We need a new flagship for the construction-kit range: a motorised robotic hand with five digits, on a forearm and a stand, that a teenager builds at a table with nothing but a small screwdriver and then works from a handheld remote. It should point, make a V sign, stick out its thumb and close into a fist, with a light in the palm. It spends most of its life on a desk, so it has to keep its pose when it's switched off. Keep the stand within 160 x 160 mm, the height within 550 mm with the fingers open, and the whole kit, remote included, under 1.4 kg. It should close in 2 seconds when empty and hold 150 g in the closed hand without tipping. Kids will push the fingers by hand, and that mustn't break anything.

It must fit our 8 mm brick system: 4.9 mm pin holes, 4.8 mm studs, 4.7 mm cross axles. Power is the 7.4 V rechargeable supply we use elsewhere, charged from any USB-C charger, with 45 minutes of steady play on a charge. Toy safety rules want every battery behind a cover that needs a tool.

We're planning 30,000 kits a year. Most go to one big toy chain that reopens the price every year, so I want parts and packing at 45 euros or less, with room to go down later. We're a plastics moulder with our own toolroom. Two things to live with: ordinary dimensions scatter by about 0.1 mm from shot to shot, and kits are bagged by hand, so every extra piece costs us.

# The design

**What the hand has to carry**

The 150 g is shared by five digits, 30 g each. The finger's outer links fold along with the knuckle and swing 7/3 as fast. With the load 27 + 52 mm forward of the knuckle, the drive therefore feels a lever of 27 + 52 x 7/3 = 148 mm, and the share asks 0.030 x 9.81 x 0.148 = 0.044 N m. If I allow 20 g for the finger itself, at a lever of 70 mm, that adds 0.014 N m. The harder load is a child's push: 20 N at the middle joint, 32 mm from the knuckle, is 0.64 N m, over ten times the working load. The drive must give way to that, yet hold its pose without power.

**Four motors for five digits**

Pointing, the V sign and the stuck-out thumb need the thumb, index and middle finger to move alone. The ring and little fingers can move together in every pose asked for. A fifth motor would bring another worm drive, clutch, driver and lead for no new pose, so the 45 euros settle it at four. The little finger's wheel axle runs across into the ring finger and drives it.

Motors in the forearm with cords to the fingers would slim the palm. But 48 mm of motor and some 24 mm of drum don't fit the 57 mm inside the wrist's frame, so the forearm would grow into the 64 mm of height that is left. A cord also only pulls, so five digits need ten cords, or five and as many return springs, and the builder would have to thread and tension them. So each motor sits in the palm at the foot of its own gear tower.

**A gear train that holds still**

A single-start worm turns a 24-tooth wheel. A 28-tooth gear on that shaft drives a 20-tooth one 24 mm higher up, and an 8-tooth pinion drives a 24-tooth gear. The ratio is 24 x 20/28 x 3 = 51:1. Spur gears alone could reach it, but the fingers would sag when switched off. The worm's lead angle is atan(3.14 / (π x 8)) = 7°, which locks while friction exceeds 0.125 x cos 20° = 0.12.

The bought gearmotor idles at 620 rpm, so a knuckle turns at 620 x 6 / 51.4 = 72°/s. At 0.27 A the estimated torque is 0.14 N m at a knuckle and 0.13 N m at the thumb. The drivers limit the current to 0.33 A, which gives 0.19 and 0.17 N m. The ring and little fingers together need 2 x 0.058 = 0.12 N m.

**Giving way to a push**

With a locked worm, that 0.64 N m would reach the crank's cross axle. Its 1.8 mm arms give a torsion constant of about 15 mm⁴, so the shear is 640 x 1.8 / 15 = 77 MPa, about twice what acetal takes and still above the 60 MPa or so of the axle's glass-filled nylon. Each worm wheel is therefore a toothed ring on a hub with four spring fingers, which lie in 0.3 mm notches and slip at about 0.11 N m. That is 0.24 N m at the knuckle, or 7.4 N at the middle joint, and 29 MPa in the axle.

**Curling a finger**

The links are 32 mm from joint to joint. A crank and a 3 mm thick rod swing the first link through 16 to 86° (10 to 80° on the ring finger). The link's tail is bent by 30°: a straight one would leave the rod a lever of 8 x sin 16° = 2.2 mm with the finger open, the bent one leaves 8 x sin 46° = 5.8 mm. The same 24-tooth gear turns a pinion on the knuckle's axis, and two idlers carry the motion to the second joint, which turns 4/3 as far. The tip joint has a friction pin and is set by hand. The thumb's outer joint follows through a link.

**Pins that survive 0.1 mm of scatter**

A plain press fit can't live with 0.1 mm. The pin's 4.8 mm shank is free in the 4.9 mm hole. Narrow crush ribs grip it by 0.02 mm, and lips snap into the far recess: about 15 N to push in and 20 N to draw. Where the ribs miss, the lips still hold. Studs, too, are gripped only on narrow lands or along a plate's thin walls and tubes. Studs and cross axles have no lips: their 0.02 to 0.05 mm of grip needs moulds that hold 0.01 mm, to be proved on samples.

**Materials and moulds**

At 30,000 kits a year, with many pieces repeated, every plastic piece is injection moulded. Beams, plates and panels are ABS. They part in the middle of their thickness, at the underside or along their arch, with 0.7° of draft on deep walls, and slides form the holes through a beam's width. Pins and axles are acetal, except the 24 and 32 mm axles, which are glass-filled nylon. Worms and the 8- and 28-tooth gears are PA6, the others acetal, so unlike plastics meet in every mesh except between two pinions. One mould serves several colours.

**Armour in single shells**

Covers built up from plates would suit a brick kit, but they multiply the bagging. A back cover of 5,640 mm² in two layers of 3.2 mm plate, about half hollow, weighs some 19 g. As one 2 mm shell it weighs 12 g plus its rim and bosses. Each panel is therefore one arched moulding, held on studs or pins.

**Forearm, power and leads**

Four uprights at x = ±28 mm carry the wrist and palm frames, with four short beams bridging the gap at the wrist. Between them sits the control box, 47.8 x 71.8 x 32 mm, with a two-cell 7.4 V, 1,100 mAh pack, the charger, a radio controller and four motor drivers. Steady play draws 4 x 0.27 A plus about 0.1 A, so a charge lasts 1.1 / 1.2 = 0.9 h.

There are no encoders, again for the price. The controller reads each motor's current, finds the open stop at 0.16 A and backs off. Four motor leads and the lamp's lead run down inside the wrist, and none crosses a moving joint. The lamp's three-pole plug doesn't fit a motor's two-pole socket. The remote has two AAA cells and six buttons under one silicone keypad.

**Building and opening it**

The order is stand, spine with control box, digits built flat and pinned to the palm, deck and lamp, palm armour, plugs, forearm covers, remote. For service, two pins whose heads can be gripped with two fingers are drawn at the back. The rear cover then swings down and bares the plugs and the box's screws.

**Check against the brief**

The model that follows doesn't yet have the screws and stops asked for below, and its fall is untested; both hold up its release.

- Poses and palm light: met by four drives and an LED. A fully open finger bends back by about 24° at its middle joint, the ring finger by 32°.
- Pose held when off: not shown: friction may fall below 0.12. If new or worn gears sag in tests, the worm needs a smaller lead angle.
- Stand within 160 x 160 mm: met, 134 x 142 mm. The open thumb reaches about 100 mm beyond it.
- Height within 550 mm: met, about 486 mm at the highest finger position.
- Mass under 1.4 kg: met, 1.2 kg.
- Closing in 2 s: met by calculation, 70° / 72°/s = 1.0 s.
- 150 g in the closed hand: to be tested. By calculation the drives carry it when it is shared, but the fingertips stay over 80 mm above the thumb's middle, so the grip rests on the curled fingers. All of it on one fingertip would exceed the 0.14 N m; if tests put it there, the reduction and the clutch's torque must grow.
- No tipping: met by calculation. The load hangs at most 37 mm past the front edge, 0.05 N m, against about 0.5 N m from the hand's weight. A push is another matter: 0.5 N m / 0.42 m makes 1.2 N at a middle joint enough to topple the hand, long before a clutch slips. Even a stand of 160 mm under 1.4 kg would topple at 1.4 x 9.81 x 0.08 / 0.42 = 2.6 N, so the hand must fall over on the desk without breaking a piece; whatever breaks in that test must be made stronger. The stand's rails, its posts and the forearm must also be screwed together, because a child who holds the stand down and pushes a finger against its open stop puts 20 N x 0.39 m / 0.032 m = 244 N on two post pins that draw at 20 N each.
- Pushing by hand: missed, and to be tested. The clutch may slip anywhere from 0.08 to 0.16 N m with friction; the top value puts 41 MPa in the crank's axle, at acetal's limit. The 24 and 32 mm axles are therefore of glass-filled nylon, which takes about 60 MPa in shear; their wear in ABS holes has to be tested. Worse, 20 N at an open finger's tip joint puts up to 0.64 N m, 77 MPa, into the crank's axle through the curl gears, and more at its fillets; the middle joint needs its own stop and the fillets a stress sum. A 7.4 N push at the middle joint also pulls a tower's top pin with about 23 N, against 20 N to draw it, so the tower may come loose before the clutch slips. Each tower needs a screw at its top and its foot, ten in all, and the beams that carry the towers, held by like pins, need screws into the palm's frame. They must be sized for the full 20 N push, because a finger against its open stop can't slip. Where these screws and the stand's go, and what they bite into, has to be worked out: pins take all three holes of each tower's tie, and the posts don't stand over the rails. Pushing a fingertip backward lifts its nail off at little more than 1 N; it presses back on, but the tip joint's stop must move from the nail to the pad.
- Only a small screwdriver: met if the boards and leads come soldered and the battery glued in; the rest presses or screws together.
- 8 mm system: met, with 4.9 mm holes, 4.8 mm studs and 4.7 mm axles.
- 7.4 V and USB-C: met if this pack is the supply you use elsewhere, which has to be asked. 45 minutes: met by calculation, about 55.
- Batteries behind a tool: met, four screws on the control box and four on the remote.
- 45 euros: not costed; parts, packing and bagging must be priced before release. Four motors, no encoders, shared moulds and single-piece panels serve it.

Other trade-offs: the thumb can't meet the fingertips, so the hand doesn't pinch; at the full 0.1 mm of scatter some pins hold by their lips alone, and timed moves drift until a digit finds its stop again.

design.py (build123d, millimetres) builds the pieces and their assembly, and ends with product, the parts list, where each made piece names the folder of its shop programs. Its other words: bodies: what moves as one, the first standing still; joins: how the copies of a body hold; joints: a tree, each at 0 in the pose drawn; flexible: thin and springy; stops: copies that meet at the end of a range; loops: pins that close a linkage; couples: gears, screws, belts and cables; cables: drawn only; order: each copy with the way it comes from, and how far; show: about six seconds of the product at work; yearly: how many are made in a year; spec: the ratings, loads, sizes and flows of such a product; drives: what moves each axis; tools: tool points with their payload. Part 1 of 4:

FILE: design.py
"""Motorised brick-built hand: five digits, four motors, on a flared forearm and a stand."""

from contextlib import contextmanager
from functools import cache
from itertools import count
from math import acos, atan2, cos, degrees, dist, inf, pi, radians, sin, sqrt, tan
from typing import NamedTuple

from build123d import *


# ---------------------------------------------------------------- the brick system (Technic pattern)
U = 8.0  # grid pitch
BEAM_W, BEAM_T, THIN_T, ROD_T = 7.4, 7.8, 3.9, 3.0
HOLE_D, RECESS_D, RECESS_H = 4.9, 6.0, 0.7
GRIP, STUD_GRIP, PLUG_GRIP = 0.02, 0.03, 0.04  # interference, on narrow ribs and lands only, from brick moulds that hold 0.01: about 10 N a hole or a stud
PLAY = 0.2  # clearance of every running fit
PIN_D, PIN_BORE = 4.8, 3.0  # standard pin: its shank is free in the hole
RIB_W, RIB_L, RIB_AT = 0.5, 3.0, 2.5  # four short crush ribs for each hole, and their middle from its mouth
COLLAR_D, COLLAR_H, COLLAR_FLATS = 5.7, 1.3, 4.9  # the gate's vestige lies sunk on one of the collar's two flats
LIP_W, LIP_L = 3.6, 0.85  # the lips that snap into the far recess, ramped both ways: about 15 N to push in, 20 N to draw
SNAP, SHORT_SNAP, PIVOT_SNAP = (0.2, 1.2, 6.4), (0.1, 1.8, 3.6), (0.15, 1.4, 4.4)  # what a lip catches, and the width and length of its slit: under 3 % of strain
AXLE_D, AXLE_ARM, AXLE_ROOT = HOLE_D - PLAY, 1.8, 0.5  # standard cross axle, and the fillet between its arms
LAND_L, EASE, SLOT_CORNER = 2.0, 0.06, 0.25  # a cross hole grips the arms' flanks on a short land, and is so much wider elsewhere
BUSH_D, BUSH_WAIST = 7.2, 6.8
STUD_D, STUD_H, PLATE_H = 4.8, 1.7, 3.2  # standard stud and plate
PLATE_GRIP = 0.05  # a plate's thin walls and tubes touch a stud only along lines, and give
PLATE_WALL, PLATE_TOP, SEAM = 1.5 + PLATE_GRIP / 2, 1.1, 0.1
SOCKET_D, SOCKET_H, LAND_W = STUD_D - PLATE_GRIP, STUD_H + 0.2, 0.8  # what grips a stud
BAR_D = 3.2  # standard clip bar
LEAD_IN = 0.4
DRAFT, SHUT_OFF = 0.7, 4  # degrees: of a wall, and of a face along which the mould's halves shut on each other

MODULE, ADDENDUM, DEDENDUM, BACKLASH, PRESSURE_ANGLE = 1.0, 0.8, 1.1, 0.26, 20
PINION_Z, SMALL_Z, WHEEL_Z, LARGE_Z = 8, 20, 24, 28
WHEEL_FACE = 3.8
CLUTCH_BORE, NOTCH, PRELOAD = 16.4, 0.3, 0.2  # the slip clutch in each worm wheel
SPRING_R, SPRING_T, SPRING_W, SPOKE = 7.45, 1.0, 5.0, 1.6  # its four spring fingers
CLUTCH_NM, RAMP = 0.11, 25  # lifts them out of their notches, on flanks so shallow that a finger which is pushed toward its root doesn't lock
WORM_D, WORM_ROOT, WORM_PITCH_D, WORM_L = 9.6, 6.2, 8.0, 23.6
WORM_LEAD = pi * MODULE
MOTOR_W, MOTOR_L = 23.8, 48.0
POST_L = 20

X, Y, Z = Vector(1, 0, 0), Vector(0, 1, 0), Vector(0, 0, 1)
BASE, HANGING = (Align.CENTER, Align.CENTER, Align.MIN), (Align.CENTER, Align.CENTER, Align.MAX)
SLOPE = tan(radians(DRAFT))


# ---------------------------------------------------------------- features that many elements share
def turned(*side):
    """A solid about Z from the (radius, z) points of its side."""
    with BuildPart() as part:
        with BuildSketch(Plane.XZ):
            Polygon((0, side[0][1]), *side, (0, side[-1][1]), align=None)
        revolve(axis=Axis.Z)
    return part.part


@cache
def cross():
    """The section of a cross axle."""
    with BuildSketch() as section:
        Rectangle(U, AXLE_ARM)
        Rectangle(AXLE_ARM, U)
        fillet([v for v in section.vertices() if Vector(v).length < AXLE_ARM], AXLE_ROOT)
        Circle(AXLE_D / 2, mode=Mode.INTERSECT)
    return section.sketch


@cache
def cross_way(more):
    """The section of a cross hole, its slots so much wider than the arms; it clears their tips and roots, and all its corners are broken."""
    with BuildSketch() as section:
        Rectangle(HOLE_D, AXLE_ARM + more)
        Rectangle(AXLE_ARM + more, HOLE_D)
        chamfer([v for v in section.vertices() if Vector(v).length < AXLE_ARM], AXLE_ROOT + SEAM)
        chamfer([v for v in section.vertices() if Vector(v).length > HOLE_D / 2], SLOT_CORNER)
    return section.sketch


@cache
def pin_hole(thick=BEAM_T):
    """What a pin hole takes out: the bore, and a recess for the collar at each end."""
    land, out = thick / 2 - RECESS_H, thick / 2 + SEAM / 2
    side = [(HOLE_D / 2, land - LEAD_IN / 2), (HOLE_D / 2 + LEAD_IN / 2, land), (RECESS_D / 2 - SEAM / 2, land), (RECESS_D / 2, out)]
    return turned(*[(r, -z) for r, z in reversed(side)], *side)


@cache
def axle_hole(thick=BEAM_T, mouths=False, drafted=False):
    with BuildPart() as tool:
        extrude(cross_way(-GRIP), amount=LAND_L / 2, both=True)
        for way in (1, -1):
            extrude(Pos(0, 0, way * LAND_L / 2) * cross_way(EASE), amount=(thick + SEAM - LAND_L) / 2, dir=way * Z, taper=-DRAFT if drafted else 0)
        for way in (1, -1) if mouths else ():
            add(turned(*[(HOLE_D / 2 + SEAM * 2, way * (thick / 2 - 1)), (HOLE_D / 2 + SEAM * 2.5, way * (thick / 2 + SEAM / 2))][::way]))
    return tool.part


@cache
def side_hole(reach=U / 2):
    """A pin hole along Z whose only recess opens toward +Z, as far as `reach`."""
    land = BEAM_T / 2 - RECESS_H
    return turned((HOLE_D / 2, -U / 2), (HOLE_D / 2, land - LEAD_IN / 2), (HOLE_D / 2 + LEAD_IN / 2, land), (RECESS_D / 2 - SEAM / 2, land), (RECESS_D / 2 - SEAM / 2 + (reach - land) * SLOPE, reach))


@cache
def stud():
    return turned((STUD_D / 2, 0), (STUD_D / 2, STUD_H - LEAD_IN / 2), (STUD_D / 2 - LEAD_IN / 2, STUD_H))


@cache
def socket(*beyond, d=STUD_D, depth=SOCKET_H):
    """What the socket for a stud takes out: it is free all round but for four narrow lands. `beyond` is the (radius, z) side of its core above them."""
    with BuildPart() as tool:
        with BuildSketch():
            Circle((d + SEAM) / 2)
            Rectangle(U, LAND_W, 45, mode=Mode.SUBTRACT)
            Rectangle(U, LAND_W, -45, mode=Mode.SUBTRACT)
            Circle((d - STUD_GRIP) / 2)
        extrude(amount=depth)
        if beyond:
            add(turned((d / 2 - SEAM, depth), *beyond))
    return tool.part


def slab(outline, thick):
    """An outline thickened both ways, with draft from the parting in its middle."""
    with BuildPart() as part:
        extrude(outline, amount=thick / 2, dir=Z)
        if thick > 2 * THIN_T - 2:
            draft([f for f in part.faces() if abs(f.normal_at().Z) < 0.5], Plane.XY, DRAFT)
        mirror(about=Plane.XY)
    return part.part


def holes(pattern):
    """One letter a hole: o round and x cross, through the thickness; v round, through the width; - none."""
    return [(k * U, 0, kind) for k, kind in enumerate(pattern) if kind != "-"]


def hole_tools(spots, thick):
    """As holes(), and: p a plain hole; + a cross hole with draft in place of mouths; y a cross hole along X; s a round hole along Y with its recess outside."""
    land = min(thick / 2 - LEAD_IN / 2, 2.9)
    plain = turned(*[(HOLE_D / 2 + more, z) for more, z in ((LEAD_IN / 2, -thick / 2 - SEAM / 2), (0, -land), (0, land), (LEAD_IN / 2, thick / 2 + SEAM / 2))])
    tool = {"o": pin_hole(thick), "x": axle_hole(thick, thick > THIN_T), "p": plain, "+": axle_hole(thick, drafted=True), "v": Rot(90, 0, 0) * pin_hole(), "y": Rot(0, 90, 0) * axle_hole()}
    return [Pos(x, y) * (Rot(-90 if y > 0 else 90, 0, 0) * side_hole() if kind == "s" else tool[kind]) for x, y, kind in spots]


def beam(pattern, thick=BEAM_T, width=BEAM_W):
    """A straight beam along X, its first hole at the origin."""
    length = (len(pattern) - 1) * U
    with BuildPart() as part:
        with BuildSketch(mode=Mode.PRIVATE) as outline:
            with Locations((length / 2, 0)):
                SlotCenterToCenter(length, width)
            for x, kind in ((0, pattern[0]), (length, pattern[-1])):
                if kind == "v":
                    with Locations((x, 0)):
                        Rectangle(U + 1, width)
        add(slab(outline.sketch, thick))
        for x, way, kind in ((0, -1, pattern[0]), (length, 1, pattern[-1])):
            if kind == "v":  # this end is round about its own hole
                with BuildSketch(Plane.XZ):
                    with Locations((x + way * U / 2, 0)):
                        Rectangle(U, 2 * U)
                    with Locations((x, 0)):
                        Ellipse(BEAM_W / 2, thick / 2, mode=Mode.SUBTRACT)
                extrude(amount=U, both=True, mode=Mode.SUBTRACT)
        add(hole_tools(holes(pattern), thick), mode=Mode.SUBTRACT)
    return part.part


def bent_beam(bars, spots, thick=BEAM_T):
    """A beam or frame of several straight bars, each from one hole to another, and of the usual width unless it names one."""
    with BuildPart() as part:
        with BuildSketch(mode=Mode.PRIVATE) as outline:
            for a, b, *width in bars:
                SlotCenterPoint(((a[0] + b[0]) / 2, (a[1] + b[1]) / 2), b, *width or [BEAM_W])
        add(slab(outline.sketch, thick))
        add(hole_tools(spots, thick), mode=Mode.SUBTRACT)
    return part.part


def ribs(*levels, length=RIB_L):
    """Four low ribs with ramped ends on a pin along Z, at each of these levels. They are narrow and give,
    so that the shank's clearance takes up the scatter in the pitch of two pieces' holes."""
    r, foot, half = (HOLE_D + GRIP) / 2, PIN_D / 2 - SEAM, length / 2
    with BuildPart() as rib:
        with BuildSketch(Plane.XZ):
            Polygon((foot, -half), (r, LEAD_IN - half), (r, half - LEAD_IN), (foot, half), align=None)
        revolve(axis=Axis.Z, revolution_arc=degrees(RIB_W / r))
    return [Pos(0, 0, z) * Rot(0, 0, turn - degrees(RIB_W / r) / 2) * rib.part for z in levels for turn in range(45, 360, 90)]


def end_ribs(mouth, way):
    """The ribs of a slit end, which gives: they run on to its lips, so that a thin beam is gripped there too."""
    return ribs(mouth + way * (RIB_AT + RIB_L / 2), length=2 * RIB_L - PLAY)


def slit(width, length):
    """A slit with a bevelled root, across X and down from the origin."""
    with BuildPart() as tool:
        with BuildSketch(Plane.YZ) as gap:
            Rectangle(width, 2 * length)
            chamfer(gap.vertices(), width / 3)
        extrude(amount=U, both=True)
    return tool.part


def barbed(body, *ends, snap=SNAP):
    """A hollow pin along Z, slit and given two lips at each of these ends. A lip is the shank's own circle, set off to one side, so that all of it passes the hole at once."""
    lip, *gap = snap
    r, off, bore = PIN_D / 2, lip + (HOLE_D - PIN_D) / 2, PIN_BORE / 2 + SEAM
    with BuildPart() as crescent:
        with BuildSketch(Plane.XZ):
            Polygon((bore, -LIP_L - SEAM), (r - off - SEAM, -LIP_L - SEAM), (r, off - LIP_L), (r, off + SEAM - LIP_L), (r - off - SEAM, 0), (bore, 0), align=None)
        revolve(axis=Axis.Z)
        Box(LIP_W, U, U, align=(Align.CENTER, Align.MIN, Align.CENTER), mode=Mode.INTERSECT)
    with BuildPart() as part:
        add(body)
        for end in ends:
            tip = Pos(0, 0, end) * Rot(0 if end > 0 else 180, 0, 0)
            add([tip * Rot(0, 0, turn) * Pos(0, off) * crescent.part for turn in (0, 180)])
            add(tip * slit(*gap), mode=Mode.SUBTRACT)
    return part.part


def pin(before, after):
    """A hollow friction pin along Z, its collar at the origin."""
    low, high, r, bore = -before + SEAM, after - SEAM, PIN_D / 2, PIN_BORE / 2
    with BuildPart() as part:
        with BuildSketch(Plane.XZ):
            Polygon((bore, low), (r - LEAD_IN / 2, low), (r, low + LEAD_IN), (r, -COLLAR_H / 2), (COLLAR_D / 2, -COLLAR_H / 2), (COLLAR_D / 2, COLLAR_H / 2), (r, COLLAR_H / 2),
                    (r, high - LEAD_IN), (r - LEAD_IN / 2, high), (bore, high), (bore - SEAM, 0), align=None)
        revolve(axis=Axis.Z)
        Box(COLLAR_FLATS, U, 2 * after, mode=Mode.INTERSECT)
        add(ribs(*[RIB_AT + k * U for k in range(round(after / U) - 1)]) + end_ribs(after - U, 1))
        add(end_ribs(0, -1) if before == U else ribs(-U / 4, length=RIB_L - 1))
    return barbed(barbed(part.part, high), low, snap=SHORT_SNAP if before < U else SNAP)


def shank(modules):
    """The ribbed shank and the head of a pin that points along -Z from the face that it enters."""
    low, r = SEAM - modules * U, PIN_D / 2
    with BuildPart() as part:
        add(turned((r - LEAD_IN / 2, low), (r, low + LEAD_IN), (r, -RECESS_H - SEAM / 2), (COLLAR_D / 2, -RECESS_H - SEAM / 2), (COLLAR_D / 2, 0)))
        Box(COLLAR_FLATS, U, 2 * modules * U, mode=Mode.INTERSECT)
        add(ribs(*[-RIB_AT - k * U for k in range(modules - 1)]) + end_ribs(U - modules * U, -1))
    return part.part


def stop_pin(modules):
    """A friction pin with a head; an axle pushes it out again from its tip."""
    length, bore = modules * U - SEAM, PIN_BORE / 2
    with BuildPart() as part:
        add(shank(modules))
        add(turned((bore, -length), (bore - length / 2 * SLOPE, -length / 2), (bore, 0)), mode=Mode.SUBTRACT)
        Box(1, U, 1.8, mode=Mode.SUBTRACT)
    return barbed(part.part, -length)


def joiner(length, grooves=()):
    """A tube along Z, centred, with a pin hole in each end and windows for the pins' lips."""
    half = length / 2 - SEAM
    with BuildPart() as part:
        Cylinder(BEAM_T / 2, 2 * half)
        for z in grooves:
            with Locations((0, 0, z)):
                Torus(BEAM_T / 2 + 0.6, 1, mode=Mode.SUBTRACT)
        for way in (Rot(), Rot(180, 0, 0)):
            add(way * Pos(0, 0, length / 2 - U / 2) * side_hole(), mode=Mode.SUBTRACT)
            if length > 2 * U:
                add(way * turned((HOLE_D / 2 - (length / 2 - U) * SLOPE, 0), (HOLE_D / 2, length / 2 - U)), mode=Mode.SUBTRACT)
            with Locations(way * Pos(0, 0, length / 2 - U + LIP_L + 2 * SEAM)):
                Box(LIP_W + PLAY, 2 * U, 1.2, align=HANGING, mode=Mode.SUBTRACT)
    return part.part


def axle(modules):
    """A cross axle along Z, centred."""
    half, r = modules * U / 2 - SEAM, AXLE_D / 2
    with BuildPart() as part:
        extrude(cross(), amount=half, both=True)
        with BuildSketch(Plane.XZ):
            for way in (1, -1):
                Polygon(*[(r + 1, way * (half - LEAD_IN - 1)), (r + 1, way * (half + 1)), (r - LEAD_IN - 1, way * (half + 1))][::way], align=None)
        revolve(axis=Axis.Z, mode=Mode.SUBTRACT)
    return part.part


def bush(length, bore=None):
    half, flange = length / 2, 1.1
    with BuildPart() as part:
        with BuildSketch(Plane.XZ):
            Polygon((0, -half), (BUSH_D / 2, -half), (BUSH_D / 2, flange - half), (BUSH_WAIST / 2, flange - half + LEAD_IN), (BUSH_WAIST / 2, half - flange - LEAD_IN), (BUSH_D / 2, half - flange), (BUSH_D / 2, half), (0, half), align=None)
        revolve(axis=Axis.Z)
        add(bore or axle_hole(length), mode=Mode.SUBTRACT)
    return part.part


@cache
def teeth(count):
    """An involute outline with a tooth on +X."""
    pitch = count * MODULE / 2
    base, root, tip = pitch * cos(radians(PRESSURE_ANGLE)), pitch - DEDENDUM, pitch + ADDENDUM
    involute = lambda r: tan(acos(min(base / r, 1))) - acos(min(base / r, 1))
    half = lambda r: (pi * MODULE - BACKLASH) / 4 / pitch + involute(pitch) - involute(r)
    with BuildSketch() as outline:
        with BuildLine():
            for k in range(count):
                at = lambda r, side, k=k: (r * cos(2 * pi * k / count + side * half(r)), r * sin(2 * pi * k / count + side * half(r)))
                ThreePointArc(at(root, -1), at(pitch, -1), at(tip, -1))
                Line(at(tip, -1), at(tip, 1))
                ThreePointArc(at(tip, 1), at(pitch, 1), at(root, 1))
                Line(at(root, 1), at(root, -1, k + 1))
        make_face()
    return outline.sketch


def double_bevel(count):
    """A wide gear whose teeth are bevelled on both faces, with a hub, a web and four ribs."""
    tip, root, half, web = count / 2 + ADDENDUM, count / 2 - DEDENDUM, BEAM_T / 2, 1.8
    with BuildPart() as part:
        extrude(teeth(count), amount=half, both=True)
        with BuildSketch(Plane.XZ):
            for way in (1, -1):
                Polygon(*[(tip + 0.2, way * 1.4), (tip + 0.2, way * (half + 0.2)), (root - 0.6, way * (half + 0.2))][::way], align=None)
        revolve(axis=Axis.Z, mode=Mode.SUBTRACT)
        with BuildSketch() as pockets:
            Circle(root - 1.5)
            Circle(BUSH_D / 2, mode=Mode.SUBTRACT)
            Rectangle(count, 1.2, mode=Mode.SUBTRACT)
            Rectangle(1.2, count, mode=Mode.SUBTRACT)
        for way in (1, -1):
            extrude(Pos(0, 0, way * web / 2) * pockets.sketch, amount=half, dir=way * Z, mode=Mode.SUBTRACT)
        add(axle_hole(), mode=Mode.SUBTRACT)
    return part.part


# ---------------------------------------------------------------- pins, axles, bushes, gears
def make_pin():
    return pin(U, U)


def make_long_pin():
    return pin(U, 2 * U)


def make_short_pin():
    return pin(U / 2, U)


def make_stop_pin_2():
    return stop_pin(2)


def make_stop_pin_3():
    return stop_pin(3)


def make_stop_pin_4():
    return stop_pin(4)


def make_bush_pin():
    """: a pin with a bush for a head, by which two fingers draw it."""
    length, bore = 2 * U - SEAM, PIN_BORE / 2
    with BuildPart() as part:
        add(shank(2))
        add(turned((bore, -length), (bore - SEAM, -U), (bore, 0)), mode=Mode.SUBTRACT)
        add(Pos(0, 0, BEAM_T / 2) * bush(BEAM_T, turned((PIN_BORE / 2, -U / 2), (PIN_BORE / 2, 1.2 - U / 2), (HOLE_D / 2 - SEAM, 2 - U / 2), (HOLE_D / 2, U / 2))))
    return barbed(part.part, -length)


def make_half_pin():
    """Puts a stud on a beam."""
    bore, low = PIN_BORE / 2, SEAM - U
    with BuildPart() as part:
        add(shank(1))
        add(stud())
        add(turned((bore, low), (bore - SEAM, -3), (bore, STUD_H)), mode=Mode.SUBTRACT)
    return barbed(part.part, low)


def make_axle_pin():
    """A pin with a stub of cross axle for a thin beam."""
    low = SEAM - U
    with BuildPart() as part:
        add(shank(1))
        extrude(cross(), amount=THIN_T)
        add(turned((PIN_BORE / 2, low), (PIN_BORE / 2 - SEAM, -1.2)), mode=Mode.SUBTRACT)
    return barbed(part.part, low)


def make_joiner_1():
    with BuildPart() as part:
        Cylinder(BEAM_T / 2, BEAM_T)
        add(pin_hole(), mode=Mode.SUBTRACT)
    return part.part


def make_joiner_3():
    return joiner(3 * U)


def make_joiner_6():
    return joiner(6 * U)


def make_post():
    return joiner(POST_L, (-5, 0, 5))


def make_pivot():
    """Joins a rod to a thin beam: the rod runs under its head, and its ribs and lips hold in the beam."""
    low, top, r, run = SEAM - U / 2, ROD_T + SEAM, PIN_D / 2, (HOLE_D - PLAY) / 2
    with BuildPart() as part:
        with BuildSketch(Plane.XZ):
            Polygon((PIN_BORE / 2, low), (r - LEAD_IN / 2, low), (r, low + LEAD_IN), (r, -3 * SEAM), (run, -SEAM), (run, top - 0.6), (COLLAR_D / 2, top - 0.6), (COLLAR_D / 2, top), (PIN_BORE / 2, top),
                    (PIN_BORE / 2 - SEAM, 0), align=None)
        revolve(axis=Axis.Z)
        add(ribs(-U / 4, length=RIB_L - 1))
    return barbed(part.part, low, snap=PIVOT_SNAP)


def make_friction_pin():
    """The pin of a joint that is set by hand: the ribs on its slit ends are drawn 0.1 into the links that turn on them."""
    rib = turned((PIN_D / 2 - LEAD_IN, 5.2), (HOLE_D / 2 + 0.1, 6.2), (HOLE_D / 2 + 0.1, 6.9), (PIN_D / 2 - LEAD_IN, 7.5)) & Box(BAR_D, U, 2 * U)
    with BuildPart() as part:
        Cylinder(PIN_D / 2, 2 * U - 2 * SEAM)
        chamfer(part.edges().filter_by(GeomType.CIRCLE), LEAD_IN / 2)
        add([rib, Rot(180, 0, 0) * rib, *ribs(0)])
        add(turned((PIN_BORE / 2, -U), (PIN_BORE / 2 - SEAM, 0), (PIN_BORE / 2, U)), mode=Mode.SUBTRACT)
        add([way * Pos(0, 0, U) * slit(*SNAP[1:]) for way in (Rot(), Rot(180, 0, 0))], mode=Mode.SUBTRACT)
    return part.part


def make_axle_2():
    return axle(2)


def make_axle_3():
    return axle(3)


def make_axle_4():
    return axle(4)


def make_axle_5():
    return axle(5)


def make_axle_7():
    return axle(7)


def make_axle_8():
    return axle(8)


def make_bush():
    with BuildPart() as part:
        add(bush(BEAM_T))
        with BuildSketch(Plane.YZ):
            SlotOverall(4.4, 1.2, rotation=90)
        extrude(amount=U, both=True, mode=Mode.SUBTRACT)
    return part.part


def make_half_bush():
    return bush(THIN_T - SEAM)


def make_gear_8():
    with BuildPart() as part:
        extrude(teeth(PINION_Z), amount=BEAM_T / 2, both=True)
        add(axle_hole(), mode=Mode.SUBTRACT)
    return part.part


def make_gear_20():
    return double_bevel(SMALL_Z)


def make_gear_28():
    return double_bevel(LARGE_Z)


def make_gear_24():
    eye = (U / 2 + 0.4) * sqrt(2)
    with BuildPart() as part:
        extrude(Rot(0, 0, 180 / WHEEL_Z) * teeth(WHEEL_Z), amount=WHEEL_FACE / 2, both=True)
        with BuildSketch():
            Circle(U / 2 + 0.4)
            with PolarLocations(eye, 4, 45):
                Circle(HOLE_D / 2 + 1)
        extrude(amount=BEAM_T / 2, both=True)
        with PolarLocations(eye, 4, 45):
            Cylinder(HOLE_D / 2, U, mode=Mode.SUBTRACT)
        add(axle_hole(), mode=Mode.SUBTRACT)
    return part.part


def tooth_of_clutch(tip):
    """A notch, or the nose that lies in it, on +X: two ramps on a foot that stands in the finger."""
    crest, rise = 0.15, NOTCH + SEAM
    half = crest + rise / tan(radians(RAMP))
    return Polygon((SPRING_R, -half), (tip - rise, -half), (tip, -crest), (tip, crest), (tip - rise, half), (SPRING_R, half), align=None, mode=Mode.PRIVATE)


def make_clutch_gear():
    """: the worm wheel is a ring with a notch under each tooth."""
    r, half = CLUTCH_BORE / 2, BEAM_T / 2
    notch = tooth_of_clutch(r + NOTCH)
    with BuildPart() as part:
        extrude(Rot(0, 0, 180 / WHEEL_Z) * teeth(WHEEL_Z), amount=WHEEL_FACE / 2, both=True)
        add(turned((r + 2, -half), (r + 2.2, 0), (r + 2, half)))
        add(turned((r + 2 * LEAD_IN, -half), (r, 1 - half), (r, half - 1), (r + 2 * LEAD_IN, half)), mode=Mode.SUBTRACT)
        with BuildSketch():
            with PolarLocations(0, WHEEL_Z, 180 / WHEEL_Z):
                add(notch)
        extrude(amount=half, both=True, mode=Mode.SUBTRACT)
    return part.part


def make_clutch_hub():
    """: four spokes centre the ring, and four spring fingers are drawn 0.2 into its notches."""
    r, at = CLUTCH_BORE / 2, 4.5 * 360 / WHEEL_Z
    nose = tooth_of_clutch(r + NOTCH + PRELOAD)
    with BuildPart() as part:
        Cylinder(BUSH_D / 2, BEAM_T)
        with BuildSketch():
            Rectangle(CLUTCH_BORE, SPOKE)
            Rectangle(SPOKE, CLUTCH_BORE)
            Circle(r - PLAY / 2, mode=Mode.INTERSECT)
        extrude(amount=2.8, both=True)
        with BuildSketch():
            Circle(SPRING_R + SPRING_T / 2)
            Circle(SPRING_R - SPRING_T / 2, mode=Mode.SUBTRACT)
            Rectangle(SPOKE + 2, 2 * CLUTCH_BORE, mode=Mode.SUBTRACT)
            add([Rot(0, 0, turn) * nose for turn in (at, -at, 180 + at, 180 - at)])
        extrude(amount=SPRING_W / 2, both=True)
        add(axle_hole(), mode=Mode.SUBTRACT)
    return part.part


def make_worm():
    """One start, right-handed; the groove is wide enough for a straight-toothed wheel, and the thread runs out at two thrust collars."""
    width = lambda r: WORM_LEAD / 2 + 0.16 + 2 * (r - WORM_PITCH_D / 2) * tan(radians(PRESSURE_ANGLE))
    root, over, end = WORM_ROOT / 2, WORM_D / 2 + 0.2, WORM_L / 2 - 1.2
    with BuildPart() as turn:
        with BuildLine():
            Helix(WORM_LEAD, WORM_LEAD, root)
        with BuildSketch(Plane.XZ):
            Polygon((root, -width(root) / 2), (over, -width(over) / 2), (over, width(over) / 2), (root, width(root) / 2), align=None)
        sweep(is_frenet=True)
    with BuildPart() as part:
        add(Rot(0, 0, 45) * turned((root + 0.3, -end), (WORM_D / 2, 2.4 - end), (WORM_D / 2, end - 2.4), (root + 0.3, end)))
        for k in range(-5, 5):
            add(Pos(0, 0, k * WORM_LEAD) * turn.part, mode=Mode.SUBTRACT)
        for way in (Rot(), Rot(180, 0, 0)):
            add(way * turned((BUSH_D / 2, end - SEAM), (BUSH_D / 2, WORM_L / 2)))
        add(axle_hole(WORM_L), mode=Mode.SUBTRACT)
    return part.part


# ---------------------------------------------------------------- pieces of the digits
TOWER_FOOT, ROOT_FOOT, TOWER_TOP, BEARING_W = -6 * U, -4 * U, 7 * U, 2 * U  # along a tower, from the worm wheel
LINK_L = 4 * U  # from joint to joint
LINK_W = 6.9
NAIL_SEAT, NAIL_T, NAIL_STUDS = 8.6, 2.9, (2 * U, 3 * U)
FINGER_RANGE, THUMB_RANGE = (16, 86), (10, 80)  # from straight
POSE = {"index": 38, "middle": 40, "ring": 48, "little": 54, "thumb": 15}
RING_TOP = TOWER_TOP + 2 * U  # its knuckle
HORN_W, FINGER_HORN, THUMB_HORN = 4.0, 6.5, 12.5
TAIL, THUMB_TAIL = 30, 20  # the first keeps every rod 40 degrees or more from dead centre; the thumb's lever is bent to suit


def polar(length, angle, x=0):
    return x + length * cos(radians(angle)), length * sin(radians(angle))


def horns(top, span, bush_at, reach):
    """The end stops of a digit: two bars from its joint, between which a bush swings at the radius `bush_at`."""
    gap = (BUSH_D + HORN_W + SEAM / 2) / 2
    touch = min(reach, sqrt(bush_at**2 - gap**2))
    beyond = degrees(acos((bush_at**2 + touch**2 - gap**2) / (2 * bush_at * touch)))
    return [((top, 0), polar(reach, end + way * beyond, top), HORN_W) for end, way in zip(span, (-1, 1))]


def spine(top, without=()):
    return [(w, 0, "o") for w in range(int(TOWER_FOOT), int(top) + 1, int(U)) if w not in without]


def worm_plate(bars, spots):
    """The side of a gear tower; its two arms hold the worm's bearings."""
    arms = [((w, 0), (w, U)) for w in (-BEARING_W, BEARING_W)]
    return bent_beam([((TOWER_FOOT, 0), (TOWER_TOP, 0)), *arms, *bars], spots + [(*end, "x") for _, end in arms], THIN_T)


def make_tower_plate():
    return worm_plate(horns(TOWER_TOP, FINGER_RANGE, U, FINGER_HORN), spine(TOWER_TOP))


def make_thumb_plate():
    anchor = polar(-U, -TAIL, TOWER_TOP)
    return worm_plate([*horns(TOWER_TOP, THUMB_RANGE, 2 * U, THUMB_HORN), ((TOWER_TOP, 0), anchor)], spine(TOWER_TOP, [TOWER_TOP - U]) + [(*anchor, "o")])


def make_ring_plate():
    span = [end + POSE["ring"] - POSE["little"] for end in FINGER_RANGE]
    return bent_beam([((TOWER_FOOT, 0), (RING_TOP, 0)), *horns(RING_TOP, span, U, FINGER_HORN)], spine(RING_TOP), THIN_T)


def make_tail_link():
    """The orange link that the rod swings, from the knuckle along X."""
    tail = polar(-U, TAIL)
    return bent_beam([((0, 0), (LINK_L, 0)), ((0, 0), tail)], holes("o" * 5) + [(*tail, "o")], THIN_T)


def make_finger_rod():
    """Slim where it passes the knuckle's bush; thinner than a thin beam, so that it runs 1 mm clear of the next tower. Its recesses face +Z."""
    with BuildPart() as part:
        with BuildSketch(mode=Mode.PRIVATE) as outline:
            Circle(BEAM_W / 2)
            SlotCenterPoint((U, 0), (2 * U, 0), RECESS_D)
            SlotCenterPoint((3 * U, 0), (4 * U, 0), BEAM_W)
        add(slab(outline.sketch, ROD_T))
        add([Pos(x, y, (ROD_T - BEAM_T) / 2) * side_hole() for x, y, _ in holes("o-ooo")], mode=Mode.SUBTRACT)
    return part.part


def make_thin_beam_6():
    return beam("o" * 6, THIN_T)


def make_thin_beam_5():
    return beam("o" * 5, THIN_T)


def make_thin_beam_3():
    return beam("xox", THIN_T)


def make_thin_link_3():
    return beam("x-x", THIN_T)


def make_thumb_lever():
    tail = polar(-U, THUMB_TAIL)
    return bent_beam([((0, 0), (U, 0)), ((0, 0), tail)], holes("xx") + [(*tail, "o")], THIN_T)


def make_crank():
    return beam("xo", THIN_T)


def make_tie_beam():
    return beam("vovov")


def make_worm_block():
    return beam("xv")


def make_motor_block():
    """Carries the motor on two pins and the worm's axle between them. Its arm is bevelled to clear the wheel's teeth, either way up."""
    end, half, bevel = U + BEAM_W / 2, BEAM_T / 2, 2
    with BuildPart() as part:
        add(bent_beam([((-U, 0), (U, 0)), ((0, 0), (0, U))], [(-U, 0, "o"), (0, 0, "o"), (U, 0, "o"), (0, U, "y")]))
        with BuildSketch(Plane.YZ):
            Polygon((end, half - bevel), (end, half), (end - bevel, half), align=None)
            mirror(about=Plane.XZ)
        extrude(amount=U, both=True, mode=Mode.SUBTRACT)
    return part.part


def make_finger_link():
    """Slim at the cross hole, where it nests between two teeth of a gear."""
    return beam("+vp", width=LINK_W)


def make_fingertip():
    """The pad of a digit, from the tip joint along X; +Y is the palm side."""
    r = BEAM_W / 2
    with BuildPart() as part:
        with BuildSketch(mode=Mode.PRIVATE) as outline:
            with BuildLine():
                ThreePointArc((U - r, U + r + 0.3), (16, 11.6), (3 * U + 1.4, 9))
                Polyline((3 * U + 1.4, 9), (3 * U + 1.4, r), (3 * U + r, r), (3 * U + r, -NAIL_SEAT), (1.5 * U, -NAIL_SEAT), (1.5 * U, -r), (U - r, -r), (U - r, U + r + 0.3))
            make_face()
            fillet([v for v in outline.vertices() if v.X < U or v.Y > U], r - 0.2)
            fillet([v for v in outline.vertices() if v.X > 3 * U + 3 and v.Y > 0], 2)
        add(slab(outline.sketch, BEAM_T))
        with Locations(*[Pos(x, 0.2 - NAIL_SEAT) * Rot(90, 0, 0) for x in NAIL_STUDS]):
            Cylinder(STUD_D / 2, STUD_H + 0.2, align=BASE)
        add(hole_tools([(U, 0, "x"), (U, U, "o"), (2 * U, 0, "o"), (3 * U, 0, "o")], BEAM_T), mode=Mode.SUBTRACT)
        with BuildSketch(Plane.XY.offset(0.7)) as pockets:
            Polygon((12.2, 4.4), (23.6, 4.4), (23, 7.8), (16, 10), (12.2, 10.3), align=None)
            with Locations((2.5 * U, -5.6)):
                SlotOverall(12, 3.2)
        extrude(amount=BEAM_T, taper=-2, mode=Mode.SUBTRACT)
        extrude(Pos(0, 0, -1.4) * pockets.sketch, amount=BEAM_T, dir=-Z, taper=-2, mode=Mode.SUBTRACT)
    return part.part


def make_nail():
    """A pointed tile, two studs wide at its root."""
    root, shoulder, point, low = -7, 26.5, 31, 1.0
    with BuildPart() as part:
        with BuildSketch():
            Polygon((root, -7.9), (shoulder, -6), (point, 0), (shoulder, 6), (root, 7.9), align=None)
        extrude(amount=NAIL_T)
        with BuildSketch(Plane.XZ):
            Polygon((root - 1, -1), (U + 3, -1), (U + 3, 0), (root - 1, NAIL_T - low), align=None)
        extrude(amount=U + 1, both=True, mode=Mode.SUBTRACT)
        add([Pos(x, 0) * socket(depth=STUD_H + SEAM) for x in NAIL_STUDS], mode=Mode.SUBTRACT)
        with BuildSketch(Plane.XY.offset(NAIL_T - low)):  # the stop of the tip joint stands far behind it, astride the link's middle hole
            with Locations((root + 1, 0)):
                Rectangle(1.6, BEAM_T - PLAY)
        extrude(amount=LINK_W / 2 + SEAM / 2 - NAIL_SEAT - NAIL_T + low, taper=DRAFT)
    return part.part


def make_tip_clip():
    """Two hollow ovals on pegs, beside the pad."""
    with BuildPart() as part:
        with GridLocations(U, U, 2, 1):
            add(turned((PIN_D / 2 - 0.2, -6), (PIN_D / 2, -2.9), (PIN_D / 2, 0)))
            add(ribs(-2.1, length=RIB_L - 0.6))
        with BuildSketch():
            with GridLocations(U, U, 2, 1):
                SlotOverall(11, U + 0.4, rotation=90)
        extrude(amount=2.9)
        with BuildSketch(Plane.XY.offset(1.2)):
            with GridLocations(U, U, 2, 1):
                SlotOverall(8.6, 5.8, rotation=90)
        extrude(amount=2, mode=Mode.SUBTRACT)
        with Locations((0, 0, -6)), GridLocations(U, U, 2, 1):
            Cone(PIN_BORE / 2 - 0.3, PIN_BORE / 2, U, align=BASE, mode=Mode.SUBTRACT)
    return part.part


def make_gold_bar():
    """Trim: two eyes, three holes apart, and a bar with two collars."""
    with BuildPart() as part:
        with Locations((0, 0), (3 * U, 0)):
            Cylinder(BEAM_W / 2, THIN_T)
        with Locations((1.5 * U, 0)):
            Cylinder(BAR_D / 2 - 0.2, 3 * U, rotation=(0, 90, 0))
            with GridLocations(12.6, 1, 2, 1):
                Cylinder(1.8, 1.6, rotation=(0, 90, 0))
        with Locations((0, 0), (3 * U, 0)):
            add(pin_hole(THIN_T), mode=Mode.SUBTRACT)
    return part.part


def make_motor():
    """Bought: the case of a medium gearmotor, nose at the origin, with four pin holes."""
    with BuildPart() as part:
        with BuildSketch():
            Circle(MOTOR_W / 2)
            with Locations((0, -MOTOR_W / 4)):
                RectangleRounded(2 * U - 2 * SEAM, MOTOR_W / 2, 1)
        extrude(amount=-MOTOR_L)
        chamfer(part.faces().sort_by(Axis.Z)[0].edges(), 0.8)
        with Locations((0, 0, -U / 2 + SEAM)), PolarLocations(U, 4):
            add(pin_hole(), mode=Mode.SUBTRACT)
        Cylinder(BUSH_D / 2 + SEAM, 2 * 11, mode=Mode.SUBTRACT)
        with Locations((0, 0, -10)):
            Cylinder(BUSH_D / 2 + 1 + SEAM, 2.2, mode=Mode.SUBTRACT)
    return part.part


def make_motor_output():
    """Bought with the case: the axle socket."""
    with BuildPart() as part:
        Cylinder(BUSH_D / 2, 11, align=HANGING)
        with Locations((0, 0, -10)):
            Cylinder(BUSH_D / 2 + 1, 2)
        add(Pos(0, 0, -U / 2) * axle_hole(U + 1), mode=Mode.SUBTRACT)
    return part.part


# ---------------------------------------------------------------- beams, frames and plates
SPINE_X, SPLAY, SIGN_TILT = 3.5 * U, 10, 48  # uprights from the centre; lean of the index finger; slope of the sign
T_ARM, TUBE_D = 4 * U, U * sqrt(2) - SOCKET_D
SIGN_SEAT = (-1.2, 10.7)  # the stud on the sign's stand
WEDGE = ((0, 0), (U, 0), (3 * U, 6 * U), (0, 6 * U))
UPPER_DECK = ((-64, -32), (56, -32), (56, 32), (48, 40), (-40, 40), (-64, 32))  # from the centre of the core
LAMP_HOLE = 6.2
LOWER_DECK = ((-48, -80), (24, -80), (48, -48), (48, -32), (-48, -32))


def make_beam_2():
    return beam("o" * 2)


def make_beam_3():
    return beam("o" * 3)


def make_beam_4():
    return beam("o" * 4)


def make_beam_5():
    return beam("o" * 5)


def make_beam_6():
    return beam("o" * 6)


def make_beam_7():
    return beam("o" * 7)


def make_beam_8():
    return beam("o" * 8)


def make_beam_10():
    return beam("o" * 10)


def make_beam_11():
    return beam("o" * 11)


def make_beam_13():
    return beam("o" * 13)


def make_beam_15():
    return beam("o" * 15)


def make_beam_16():
    return beam("o" * 16)


def make_cross_block():
    return beam("ov")


def make_cross_beam_5():
    return beam("ovovo")


def make_cross_beam_6():
    return beam("ooovvv")


def make_cross_beam_7():
    return beam("ovooovo")


def make_cross_beam_8():
    return beam("ovoooovo")


def make_cross_beam_10():
    return beam("oovoooovoo")


def make_cross_beam_11():
    return beam("ov" * 5 + "o")


def make_cross_beam_15():
    return beam("ov" * 7 + "o")


def make_t_beam():
    return bent_beam([((0, -U), (0, U)), ((0, 0), (T_ARM, 0))], [(0, -U, "o"), (0, U, "o")] + holes("o" * 5))


def make_splay_beam():
    """A frame that carries the middle finger; its slanted bar sets the lean of the index finger."""
    leg = [(k * U * sin(radians(SPLAY)), k * U * cos(radians(SPLAY))) for k in (-2, -1, 1, 2)]
    bars = [((-5 * U, 0), (0, 0)), (leg[0], leg[-1]), ((-4 * U, 2 * U), (0, 2 * U)), ((-4 * U, 0), (-4 * U, 2 * U))]
    spots = [(-k * U, 0) for k in range(6)] + leg + [(-k * U, 2 * U) for k in range(1, 5)] + [(-4 * U, U)]
    return bent_beam(bars, [(*p, "o") for p in spots])


def frame(across, along, sideways=()):
    """A closed frame of so many holes each way, centred; at the x values in `sideways` they go through the long bars' width."""
    w, h = (across - 1) * U / 2, (along - 1) * U / 2
    corners = [(-w, -h), (w, -h), (w, h), (-w, h)]
    spots = [(i * U - w, j * U - h) for i in range(across) for j in range(along) if i in (0, across - 1) or j in (0, along - 1)]
    return bent_beam(list(zip(corners, corners[1:] + corners[:1])), [(x, y, "s" if x in sideways else "o") for x, y in spots])


def make_base_frame():
    return frame(10, 5)


def make_foot_frame():
    return frame(10, 5, (-SPINE_X, SPINE_X))


def make_main_frame():
    return frame(8, 9)


def make_side_frame():
    return frame(5, 9)


def make_deck_frame():
    return frame(5, 7)


def oblong(across, along):
    return (0, 0), (across * U, 0), (across * U, along * U), (0, along * U)


def grid_within(outline, start, least, most=inf):
    """The grid points, offset by `start`, that lie so far inside a convex outline."""
    (x0, x1), (y0, y1) = [(min(v), max(v)) for v in zip(*outline)]
    margin = lambda x, y: min(((b[0] - a[0]) * (y - a[1]) - (b[1] - a[1]) * (x - a[0])) / dist(a, b) for a, b in zip(outline, outline[1:] + outline[:1]))
    points = [(x0 + start[0] + i * U, y0 + start[1] + j * U) for i in range(round((x1 - x0) / U)) for j in range(round((y1 - y0) / U))]
    return [p for p in points if least <= margin(*p) <= most]


def plate(outline, studs=True, tubes=True, studded=None):
    """A plate or tile: its walls and its tubes, or the pegs of a narrow one, grip the studs under it."""
    with BuildPart() as part:
        with BuildSketch():
            Polygon(*outline, align=None)
            offset(amount=-SEAM, kind=Kind.INTERSECTION)
        extrude(amount=PLATE_H)
        with BuildSketch():
            Polygon(*outline, align=None)
            offset(amount=-SEAM - PLATE_WALL, kind=Kind.INTERSECTION)
            if tubes and max(y for _, y in outline) - min(y for _, y in outline) == U:
                with Locations(*grid_within(outline, (0, U / 2), U / 2)):
                    Circle((U - SOCKET_D) / 2, mode=Mode.SUBTRACT)
            elif tubes:
                free = grid_within(outline, (0, 0), 6)
                with Locations(*free, *grid_within(outline, (0, 0), 2, 4)):
                    Circle(TUBE_D / 2, mode=Mode.SUBTRACT)
                with Locations(*free):
                    Circle(TUBE_D / 2 - 1)
        extrude(amount=PLATE_H - PLATE_TOP, mode=Mode.SUBTRACT)
        if studs:
            with Locations(*[(x, y, PLATE_H) for x, y in grid_within(studded or outline, (U / 2, U / 2), 3.6)]):
                add(stud())
    return part.part


def make_right_wedge():
    return plate(WEDGE)


def make_left_wedge():
    return plate(tuple((-x, y) for x, y in reversed(WEDGE)))


def make_stand_plate():
    return plate(oblong(6, 6), studded=oblong(6, 4))


def make_plate_3x5():
    return plate(oblong(3, 5))


def make_plate_6x10():
    return plate(oblong(6, 10))


def make_tile_8x1():
    return plate(oblong(8, 1), studs=False)


def make_tile_3x1():
    return plate(oblong(3, 1), studs=False)


def make_sign():
    return plate(oblong(4, 2), studs=False)


def make_upper_deck():
    with BuildPart() as part:
        add(plate(UPPER_DECK))
        Cylinder(TUBE_D / 2 + SEAM, PLATE_H - PLATE_TOP, align=BASE, mode=Mode.SUBTRACT)
        Cylinder(LAMP_HOLE / 2, PLATE_H, align=BASE, mode=Mode.SUBTRACT)  # the LED goes through here on its lead
    return part.part


def make_lower_deck():
    return plate(LOWER_DECK)


def hollow_brick(across, along, height):
    """A drafted brick without studs, centred on its underside."""
    with BuildPart() as part:
        with BuildSketch():
            Rectangle(across * U - 2 * SEAM, along * U - 2 * SEAM)
        extrude(amount=height, taper=DRAFT)
        with BuildSketch():
            Rectangle(across * U - 2 * (SEAM + PLATE_WALL), along * U - 2 * (SEAM + PLATE_WALL))
        extrude(amount=height - 1.4, taper=DRAFT, mode=Mode.SUBTRACT)
    return part.part


def make_sign_stand():
    """: a block on one stud, with a stud on its slope. X runs to the back and Y upward."""
    r, (x, y), rise = U / 2 - SEAM, SIGN_SEAT, tan(radians(SIGN_TILT))
    with BuildPart() as part:
        with BuildSketch(mode=Mode.PRIVATE) as outline:
            Polygon((-r, 0), (r, 0), (r, y + 3 * rise), (x + 3, y + 3 * rise), (-r, y - (x + r) * rise), align=None)
        add(slab(outline.sketch, BEAM_T))
        add(Pos(x, y) * Rot(0, 0, SIGN_TILT) * Rot(-90, 0, 0) * turned((STUD_D / 2, -0.5), (STUD_D / 2, STUD_H)))
        add(Rot(-90, 0, 0) * socket((STUD_D / 2 - 2 * SEAM, 7.4), (1, 9)), mode=Mode.SUBTRACT)
    return part.part


# ---------------------------------------------------------------- armour
PANEL_WALL, PANEL_RIM, ENGRAVE, BOSS_D, DIMPLE_D, GROOVE_W = 2.0, 1.4, 0.5, 7.0, 5.0, 1.0
FAR = 150


class Panel(NamedTuple):
    """An arched shell. Its points are (across, up) on the face that carries it, its heights are out of that face."""

    outline: tuple
    heights: tuple  # of the arch: at one edge, in the middle, at the other edge
    turn: float = 0  # the way the arch runs
    skirt: float = 2.9  # depth of the rim
    bosses: tuple = ()  # each grips a stud
    lugs: tuple = ()  # (across, up, side): a pin hole across the face, entered from that side
    eyes: tuple = ()  # pin holes out of the face
    studs: tuple = ()
    grooves: tuple = ()  # from one point to another
    dimples: tuple = ()
    recesses: tuple = ()  # outlines

    @property
    def place(self):
        return Pos(*self.outline[0]) * Rot(0, 0, self.turn)

    def local(self, point):
        return tuple(Vector(point[0] - self.outline[0][0], point[1] - self.outline[0][1]).rotate(Axis.Z, -self.turn))[:2]

    def arch(self, drop=0.0):
        xs = [self.local(p)[0] for p in self.outline]
        return [(x, h - drop) for x, h in zip((min(xs) - 0.5, (min(xs) + max(xs)) / 2, max(xs) + 0.5), self.heights)]

    def height(self, point, aside=0):
        arc = Edge.make_three_point_arc(*self.arch())
        return arc.arc_center.Y + sqrt(arc.radius**2 - (self.local(point)[0] + aside - arc.arc_center.X) ** 2)

    def seat(self, point):
        """The flat top of an eye, or the foot of a stud."""
        return round(max(self.height(point, aside) for aside in (-3, 0, 3)) + 0.3, 1)

    def under(self, drop):
        """All that lies more than `drop` under the outer surface."""
        a, middle, b = self.arch(drop)
        with BuildPart() as room:
            with BuildSketch(Plane.XZ):
                with BuildLine():
                    ThreePointArc(a, middle, b)
                    Polyline(b, (FAR * 2, b[1]), (FAR * 2, -FAR), (-FAR * 2, -FAR), (-FAR * 2, a[1]), a)
                make_face()
            extrude(amount=FAR * 2, both=True)
        return room.part

    def prism(self, inset):
        """The outline, drawn in by `inset`; a deep rim is drafted."""
        low, high = min(self.heights) - self.skirt - 1, max(self.heights) + 3
        slope = SLOPE if self.skirt > 3 else 0
        with BuildPart() as room:
            for z in (low, high):
                with BuildSketch(Plane.XY.offset(z)):
                    Polygon(*map(self.local, self.outline), align=None)
                    offset(amount=-inset - SEAM - (z - low) * slope, kind=Kind.INTERSECTION)
            loft(ruled=True)
        return room.part


def lug(top, side=0):
    """A drafted block with a round foot about the X axis, rising to `top`; the lips of a pin from that side catch behind it."""
    with BuildPart() as part:
        with BuildSketch(Plane.XY.offset(-BEAM_W / 2)):
            with Locations((side * 0.3, 0)):
                Rectangle(BEAM_W - 0.4 - abs(side) * 0.6, BEAM_W - 0.2)
        extrude(amount=top + BEAM_W / 2, taper=-DRAFT)
        fillet(part.faces().sort_by(Axis.Z)[0].edges().filter_by(Axis.X), 3)
    return part.part


def shell(p):
    with BuildPart() as part:
        add(p.prism(0) & p.under(0))
        if p.skirt > PANEL_WALL:
            add(p.prism(PANEL_RIM) & p.under(PANEL_WALL), mode=Mode.SUBTRACT)
        add(p.under(p.skirt), mode=Mode.SUBTRACT)
        within, hollow = p.under(PANEL_WALL / 2), p.under(PANEL_WALL)
        for point in p.bosses:
            at, top = Pos(*p.local(point)), p.height(point) + 3
            add(at * turned((BOSS_D / 2 - 0.15, 0), (BOSS_D / 2 - 0.15 + top * SLOPE, top)) & within)
            add(at * socket((STUD_D / 2 - SEAM - top * SLOPE, top)) & hollow, mode=Mode.SUBTRACT)
        for x, y, side in p.lugs:
            add(Pos(*p.local((x, y))) * lug(p.height((x, y)) + 2, side) & within)
            add(Pos(*p.local((x, y))) * Rot(0, 90 * side, 0) * side_hole(4 * U), mode=Mode.SUBTRACT)
        for point in p.eyes:
            add(Pos(*p.local(point), p.seat(point)) * turned((BEAM_W / 2 + 0.4, -7), (BEAM_W / 2 + 0.2, 0)) - within)
            add(Pos(*p.local(point), p.seat(point) - U / 2 + SEAM) * side_hole(), mode=Mode.SUBTRACT)
        for point in p.studs:
            add(Pos(*p.local(point), p.seat(point)) * turned((STUD_D / 2 + 0.8, -5), (STUD_D / 2 + 0.6, 0)) - within)
            add(Pos(*p.local(point), p.seat(point)) * stud())
        if p.grooves or p.dimples or p.recesses:
            with BuildSketch(Plane.XY.offset(-FAR), mode=Mode.PRIVATE) as marks:
                for a, b in p.grooves:
                    SlotCenterPoint((Vector(p.local(a)) + Vector(p.local(b))) / 2, p.local(b), GROOVE_W)
                for point in p.dimples:
                    with Locations(p.local(point)):
                        Circle(DIMPLE_D / 2)
                for outline in p.recesses:
                    Polygon(*map(p.local, outline), align=None)
            add(extrude(marks.sketch, amount=2 * FAR, dir=Z, mode=Mode.PRIVATE) - p.under(ENGRAVE), mode=Mode.SUBTRACT)
    return part.part

def box(x0, y0, x1, y1):
    return (x0, y0), (x1, y0), (x1, y1), (x0, y1)


def flipped(p):
    """The panel for the other side."""
    other = lambda points: tuple((-q[0], q[1], *[-s for s in q[2:]]) for q in points)
    return p._replace(outline=other(p.outline[::-1]), heights=p.heights[::-1], bosses=other(p.bosses), lugs=other(p.lugs), eyes=other(p.eyes), studs=other(p.studs),
                      grooves=tuple(other(g) for g in p.grooves), dimples=other(p.dimples), recesses=tuple(other(r[::-1]) for r in p.recesses))


KNUCKLE_PANEL = Panel(((-69, 305), (11, 298), (11.6, 309), (11.6, 330), (10.5, 336), (6, 340), (-4, 340), (-69, 324), (-76, 318), (-72, 314), (-75, 310)), (8.8, 9, -1.5), 100,
                      bosses=((-52, 312), (-20, 312), (4, 320)), eyes=((-4, 334.5), (4, 304)), recesses=(((-10, 321), (13, 324.5), (13, 331), (-14, 326)),))
EDGE_PANEL = Panel(box(-73, 284, -34, 306), (-2, 4.8, 5.6), bosses=((-52, 296), (-44, 296)), dimples=((-45, 298),), grooves=(((-40, 293), (-40, 302)),), recesses=(box(-40.5, 283, -33, 291.5), box(-40.5, 303.5, -33, 307)))
BLADE_PANEL = Panel(((-53, 248.5), (-48.3, 253), (-48.3, 284), (-64, 284), (-60, 254)), (0, 4.4, 5.4), skirt=PANEL_WALL, bosses=((-52, 264), (-52, 280)))
HEEL_PANEL = Panel(((-51, 210), (-32, 208), (-32, 247), (-64, 247), (-64, 233), (-59, 218)), (-7, 2.7, 5.4), skirt=PANEL_WALL, bosses=((-36, 224), (-36, 240)), grooves=(((-43, 211), (-43, 245)),))
INNER_PANEL = Panel(((-34, 215), (-24, 214), (-24, 236), (-32, 236), (-32, 244), (-24, 244), (-24, 260), (-49, 260), (-49, 231)), (8.6, 9.4, 9.6), bosses=((-28, 224), (-28, 248)), eyes=((-33, 256),),
                    grooves=(((-47, 231), (-34, 231)), ((-31, 223), (-31, 234)), ((-27.5, 223), (-27.5, 234)), ((-39, 223), (-34, 223))))
PALM_SLOPE = Panel(box(-8, 244, 8, 260), (12.5, 13.8, 11), 90, 8, bosses=((-4, 248), (4, 256)))
PALM_PANEL = Panel(box(0, 204, 24, 236), (4.9, 12.8, 14.5), 90, bosses=((12, 216), (12, 232)), dimples=((12, 231),))
THUMB_PANEL = Panel(((26, 215), (28.5, 213), (43, 211), (58, 218), (75, 244), (76, 250), (54, 251)), (8, 7, 2.5), -40, bosses=((44, 224), (52, 240)), eyes=((64, 244), (36, 216.8)))
INDEX_PANEL = Panel(((65, 297), (70, 297), (68, 318), (43, 344), (41, 344), (39, 342), (38, 318), (48, 316)), (7.6, 6.6, 1.5), 45, bosses=((60, 312), (52, 320)), eyes=((45, 329),), dimples=((42, 322), (42.5, 337)), grooves=(((41, 326.5), (41, 332.5)),))
CROWN_PANEL = Panel(box(12, 316, 38, 344), (5.2, 4.2, -2.5), 90, skirt=PANEL_WALL, bosses=((20, 320), (28, 320)), studs=((17, 325), (25, 325), (33, 325)), grooves=(((13.5, 330), (36.5, 330)),))
BADGE_PANEL = Panel(((56, 268), (64.2, 268), (64.2, 252), (74, 252), (74, 267), (68, 267), (68, 297), (56, 297)), (5.4, 5.6, 3.6), skirt=PANEL_WALL, bosses=((60, 272), (60, 288)),
                    grooves=(((57.5, 283), (66.5, 283)), ((63, 267.6), (70, 267.6))))
OUTER_SIDE = Panel(((4, 203), (24, 203), (34, 222), (38, 250), (38, 292), (30, 298), (-1, 298), (-1, 215)), (-10, 11.3, 13), 90, bosses=((4, 272), (4, 288)), dimples=((20, 232), (20, 248), (28, 290)))
THUMB_SIDE = Panel(((-52, 251), (4, 251), (4, 304), (-36, 304), (-36, 282), (-52, 282)), (11, 18.4, 14), bosses=((-4, 272), (-4, 288)), studs=((-44, 274), (-24, 276), (-24, 292), (-24, 264)), grooves=(((-50, 267), (-34, 267)),))
BACK_COVER = Panel(((0, 206), (36, 206), (56, 246), (56, 300), (44, 312), (0, 320)), (15, 13.8, 6), bosses=((20, 232), (12, 296)), grooves=(((10, 222), (10, 306)),), dimples=((44, 256), (44, 288)))
LONG_FAIRING = Panel(((-32, 52), (-6, 52), (-6, 61), (-4.4, 63), (-4.4, 67), (-6, 69), (-6, 72), (-13, 135), (-19, 140), (-24, 135), (-24, 100), (-32, 100)), (5.6, 6, 1.5), skirt=PANEL_WALL, lugs=((-28, 72, -1), (-28, 88, -1)),
                     recesses=(((-33, 51), (-22, 51), (-22, 72), (-19.5, 75), (-27, 99), (-33, 99)),))
SHORT_FAIRING = Panel(((0, 52), (32, 52), (32, 104), (27.5, 107), (19.5, 100), (14, 70), (14, 61), (0, 61)), (4.8, 6.3, 6), skirt=PANEL_WALL, lugs=((28, 72, 1), (28, 88, 1)), grooves=(((15.5, 61), (30.5, 61)), ((15.5, 69), (30.5, 69))))
REAR_COVER = Panel(((21, 52), (32, 52), (32, 100), (24, 100), (24, 126), (-24, 126), (-24, 100), (-32, 100), (-32, 52), (-21, 52), (-21, 86), (21, 86)), (5.4, 6.8, 5.4), skirt=PANEL_WALL,
                   lugs=tuple((side * 28, y, side) for side in (1, -1) for y in (72, 88)), grooves=(((0, 92), (0, 120)),))  # its window lets two fingers to the switch and the charging cable
CENTRE_PANEL = Panel(box(-16, -12, 8, 44), (4.6, 5.2, 4.6), skirt=PANEL_WALL, lugs=((-12, -8, -1), (-12, 16, -1), (4, -8, 1), (4, 40, 1)), eyes=((-11.5, 0), (3.5, 0), (3.5, 32)),
                     recesses=(box(-5.6, -3, -2.4, 35), box(5.6, 37, 9, 45), box(5.6, 4.6, 9, 8), box(5.6, -13, 9, -4.6)))
TRIM_ROWS, BAR_STUD_UP = (-5, 11, 27), 112
FLANK_STRIP = Panel(box(-12, -18, 12, 126), (5.9, 6.2, 5.9), skirt=PANEL_WALL, lugs=((0, 8, 1), (0, 96, 1)), studs=tuple((x, y) for x in (-8, 0, 8) for y in TRIM_ROWS) + ((-6, BAR_STUD_UP), (6, BAR_STUD_UP)),
                    grooves=(((0, 50), (0, 122)), ((-10.5, 46), (10.5, 46))), dimples=((-6, 62), (6, 62)))
FLANK_FAIRING = Panel(((12, -18), (42, -18), (39, 26), (35, 51), (30, 59), (17, 119), (14.5, 123), (12, 119)), (6.6, 3.7, -7.8), skirt=PANEL_WALL + 0.4, lugs=((16, -8, 1), (16, 24, 1), (16, 48, 1)),
                      grooves=(((13.5, 37), (36, 37)),))
HOSE_D, HOSE_N, HOSE_FOOT, HOSE_HEAD = HOLE_D + PLUG_GRIP, U, (-10, 31), (20, 136)


def make_knuckle_panel():
    return shell(KNUCKLE_PANEL)


def make_edge_panel():
    return shell(EDGE_PANEL)


def make_blade_panel():
    return shell(BLADE_PANEL)


def make_heel_panel():
    return shell(HEEL_PANEL)


def make_inner_panel():
    return shell(INNER_PANEL)


def make_palm_slope():
    return shell(PALM_SLOPE)


def make_palm_panel():
    return shell(PALM_PANEL)


def make_thumb_panel():
    return shell(THUMB_PANEL)


def make_index_panel():
    return shell(INDEX_PANEL)


def make_crown_panel():
    return shell(CROWN_PANEL)


def make_badge_panel():
    return shell(BADGE_PANEL)


def make_outer_side():
    return shell(OUTER_SIDE)


def make_thumb_side():
    return shell(THUMB_SIDE)


def make_left_back_cover():
    return shell(BACK_COVER)


def make_right_back_cover():
    return shell(flipped(BACK_COVER))


def make_long_fairing():
    return shell(LONG_FAIRING)


def make_short_fairing():
    return shell(SHORT_FAIRING)


def make_rear_cover():
    return shell(REAR_COVER)


def make_centre_panel():
    mouth = Pos(*CENTRE_PANEL.local(HOSE_FOOT), HOSE_N)
    with BuildPart() as part:
        add(shell(CENTRE_PANEL))
        add(mouth * Rot(180, 0, 90) * lug(HOSE_N - 4))
        add(mouth * Rot(-90, 0, 0) * side_hole(), mode=Mode.SUBTRACT)
    return part.part


def make_flank_strip():
    return shell(FLANK_STRIP)


def make_right_fairing():
    return shell(FLANK_FAIRING)


def make_left_fairing():
    return shell(flipped(FLANK_FAIRING))


def make_hose():
    """Soft, moulded in its curve; its foot is at the origin."""
    x, y = HOSE_HEAD[0] - HOSE_FOOT[0], HOSE_HEAD[1] - HOSE_FOOT[1]
    with BuildPart() as part:
        with BuildLine():
            FilletPolyline((0, -3), (0, 44), (x, 76), (x, y + 3), radius=36)
        with BuildSketch(Plane.XZ.offset(3)):
            Circle(HOSE_D / 2)
        sweep()
        with Locations(*[(0, 6 + 3 * k) for k in range(3)], *[(x, y - 6 - 3 * k) for k in range(3)]):  # notches at both ends
            with Locations((0, 0, HOSE_D / 2), (0, 0, -HOSE_D / 2)):
                Box(HOSE_D, 1.2, 2, mode=Mode.SUBTRACT)
    return part.part


# ---------------------------------------------------------------- trim: each sits on studs
ROUND_D, CUP_D = U - 2 * SEAM, 7.2
BAR_H, BARREL_H = 3.6, 5.0  # axes of thin and thick trim above its seat
RED_ROD_L = 7 * U


def round_tile():
    with BuildPart() as part:
        add(turned((ROUND_D / 2 - SEAM / 2, 0), (ROUND_D / 2 - SEAM / 2, PLATE_H - 0.3), (ROUND_D / 2 - 0.35, PLATE_H)))
        add(socket(), mode=Mode.SUBTRACT)
    return part.part


def make_round_tile():
    return round_tile()


def make_round_plate():
    with BuildPart() as part:
        add(round_tile())
        add(Pos(0, 0, PLATE_H) * stud())
        Cylinder(PIN_BORE / 2 - SEAM, PLATE_H + STUD_H, align=BASE, mode=Mode.SUBTRACT)
    return part.part
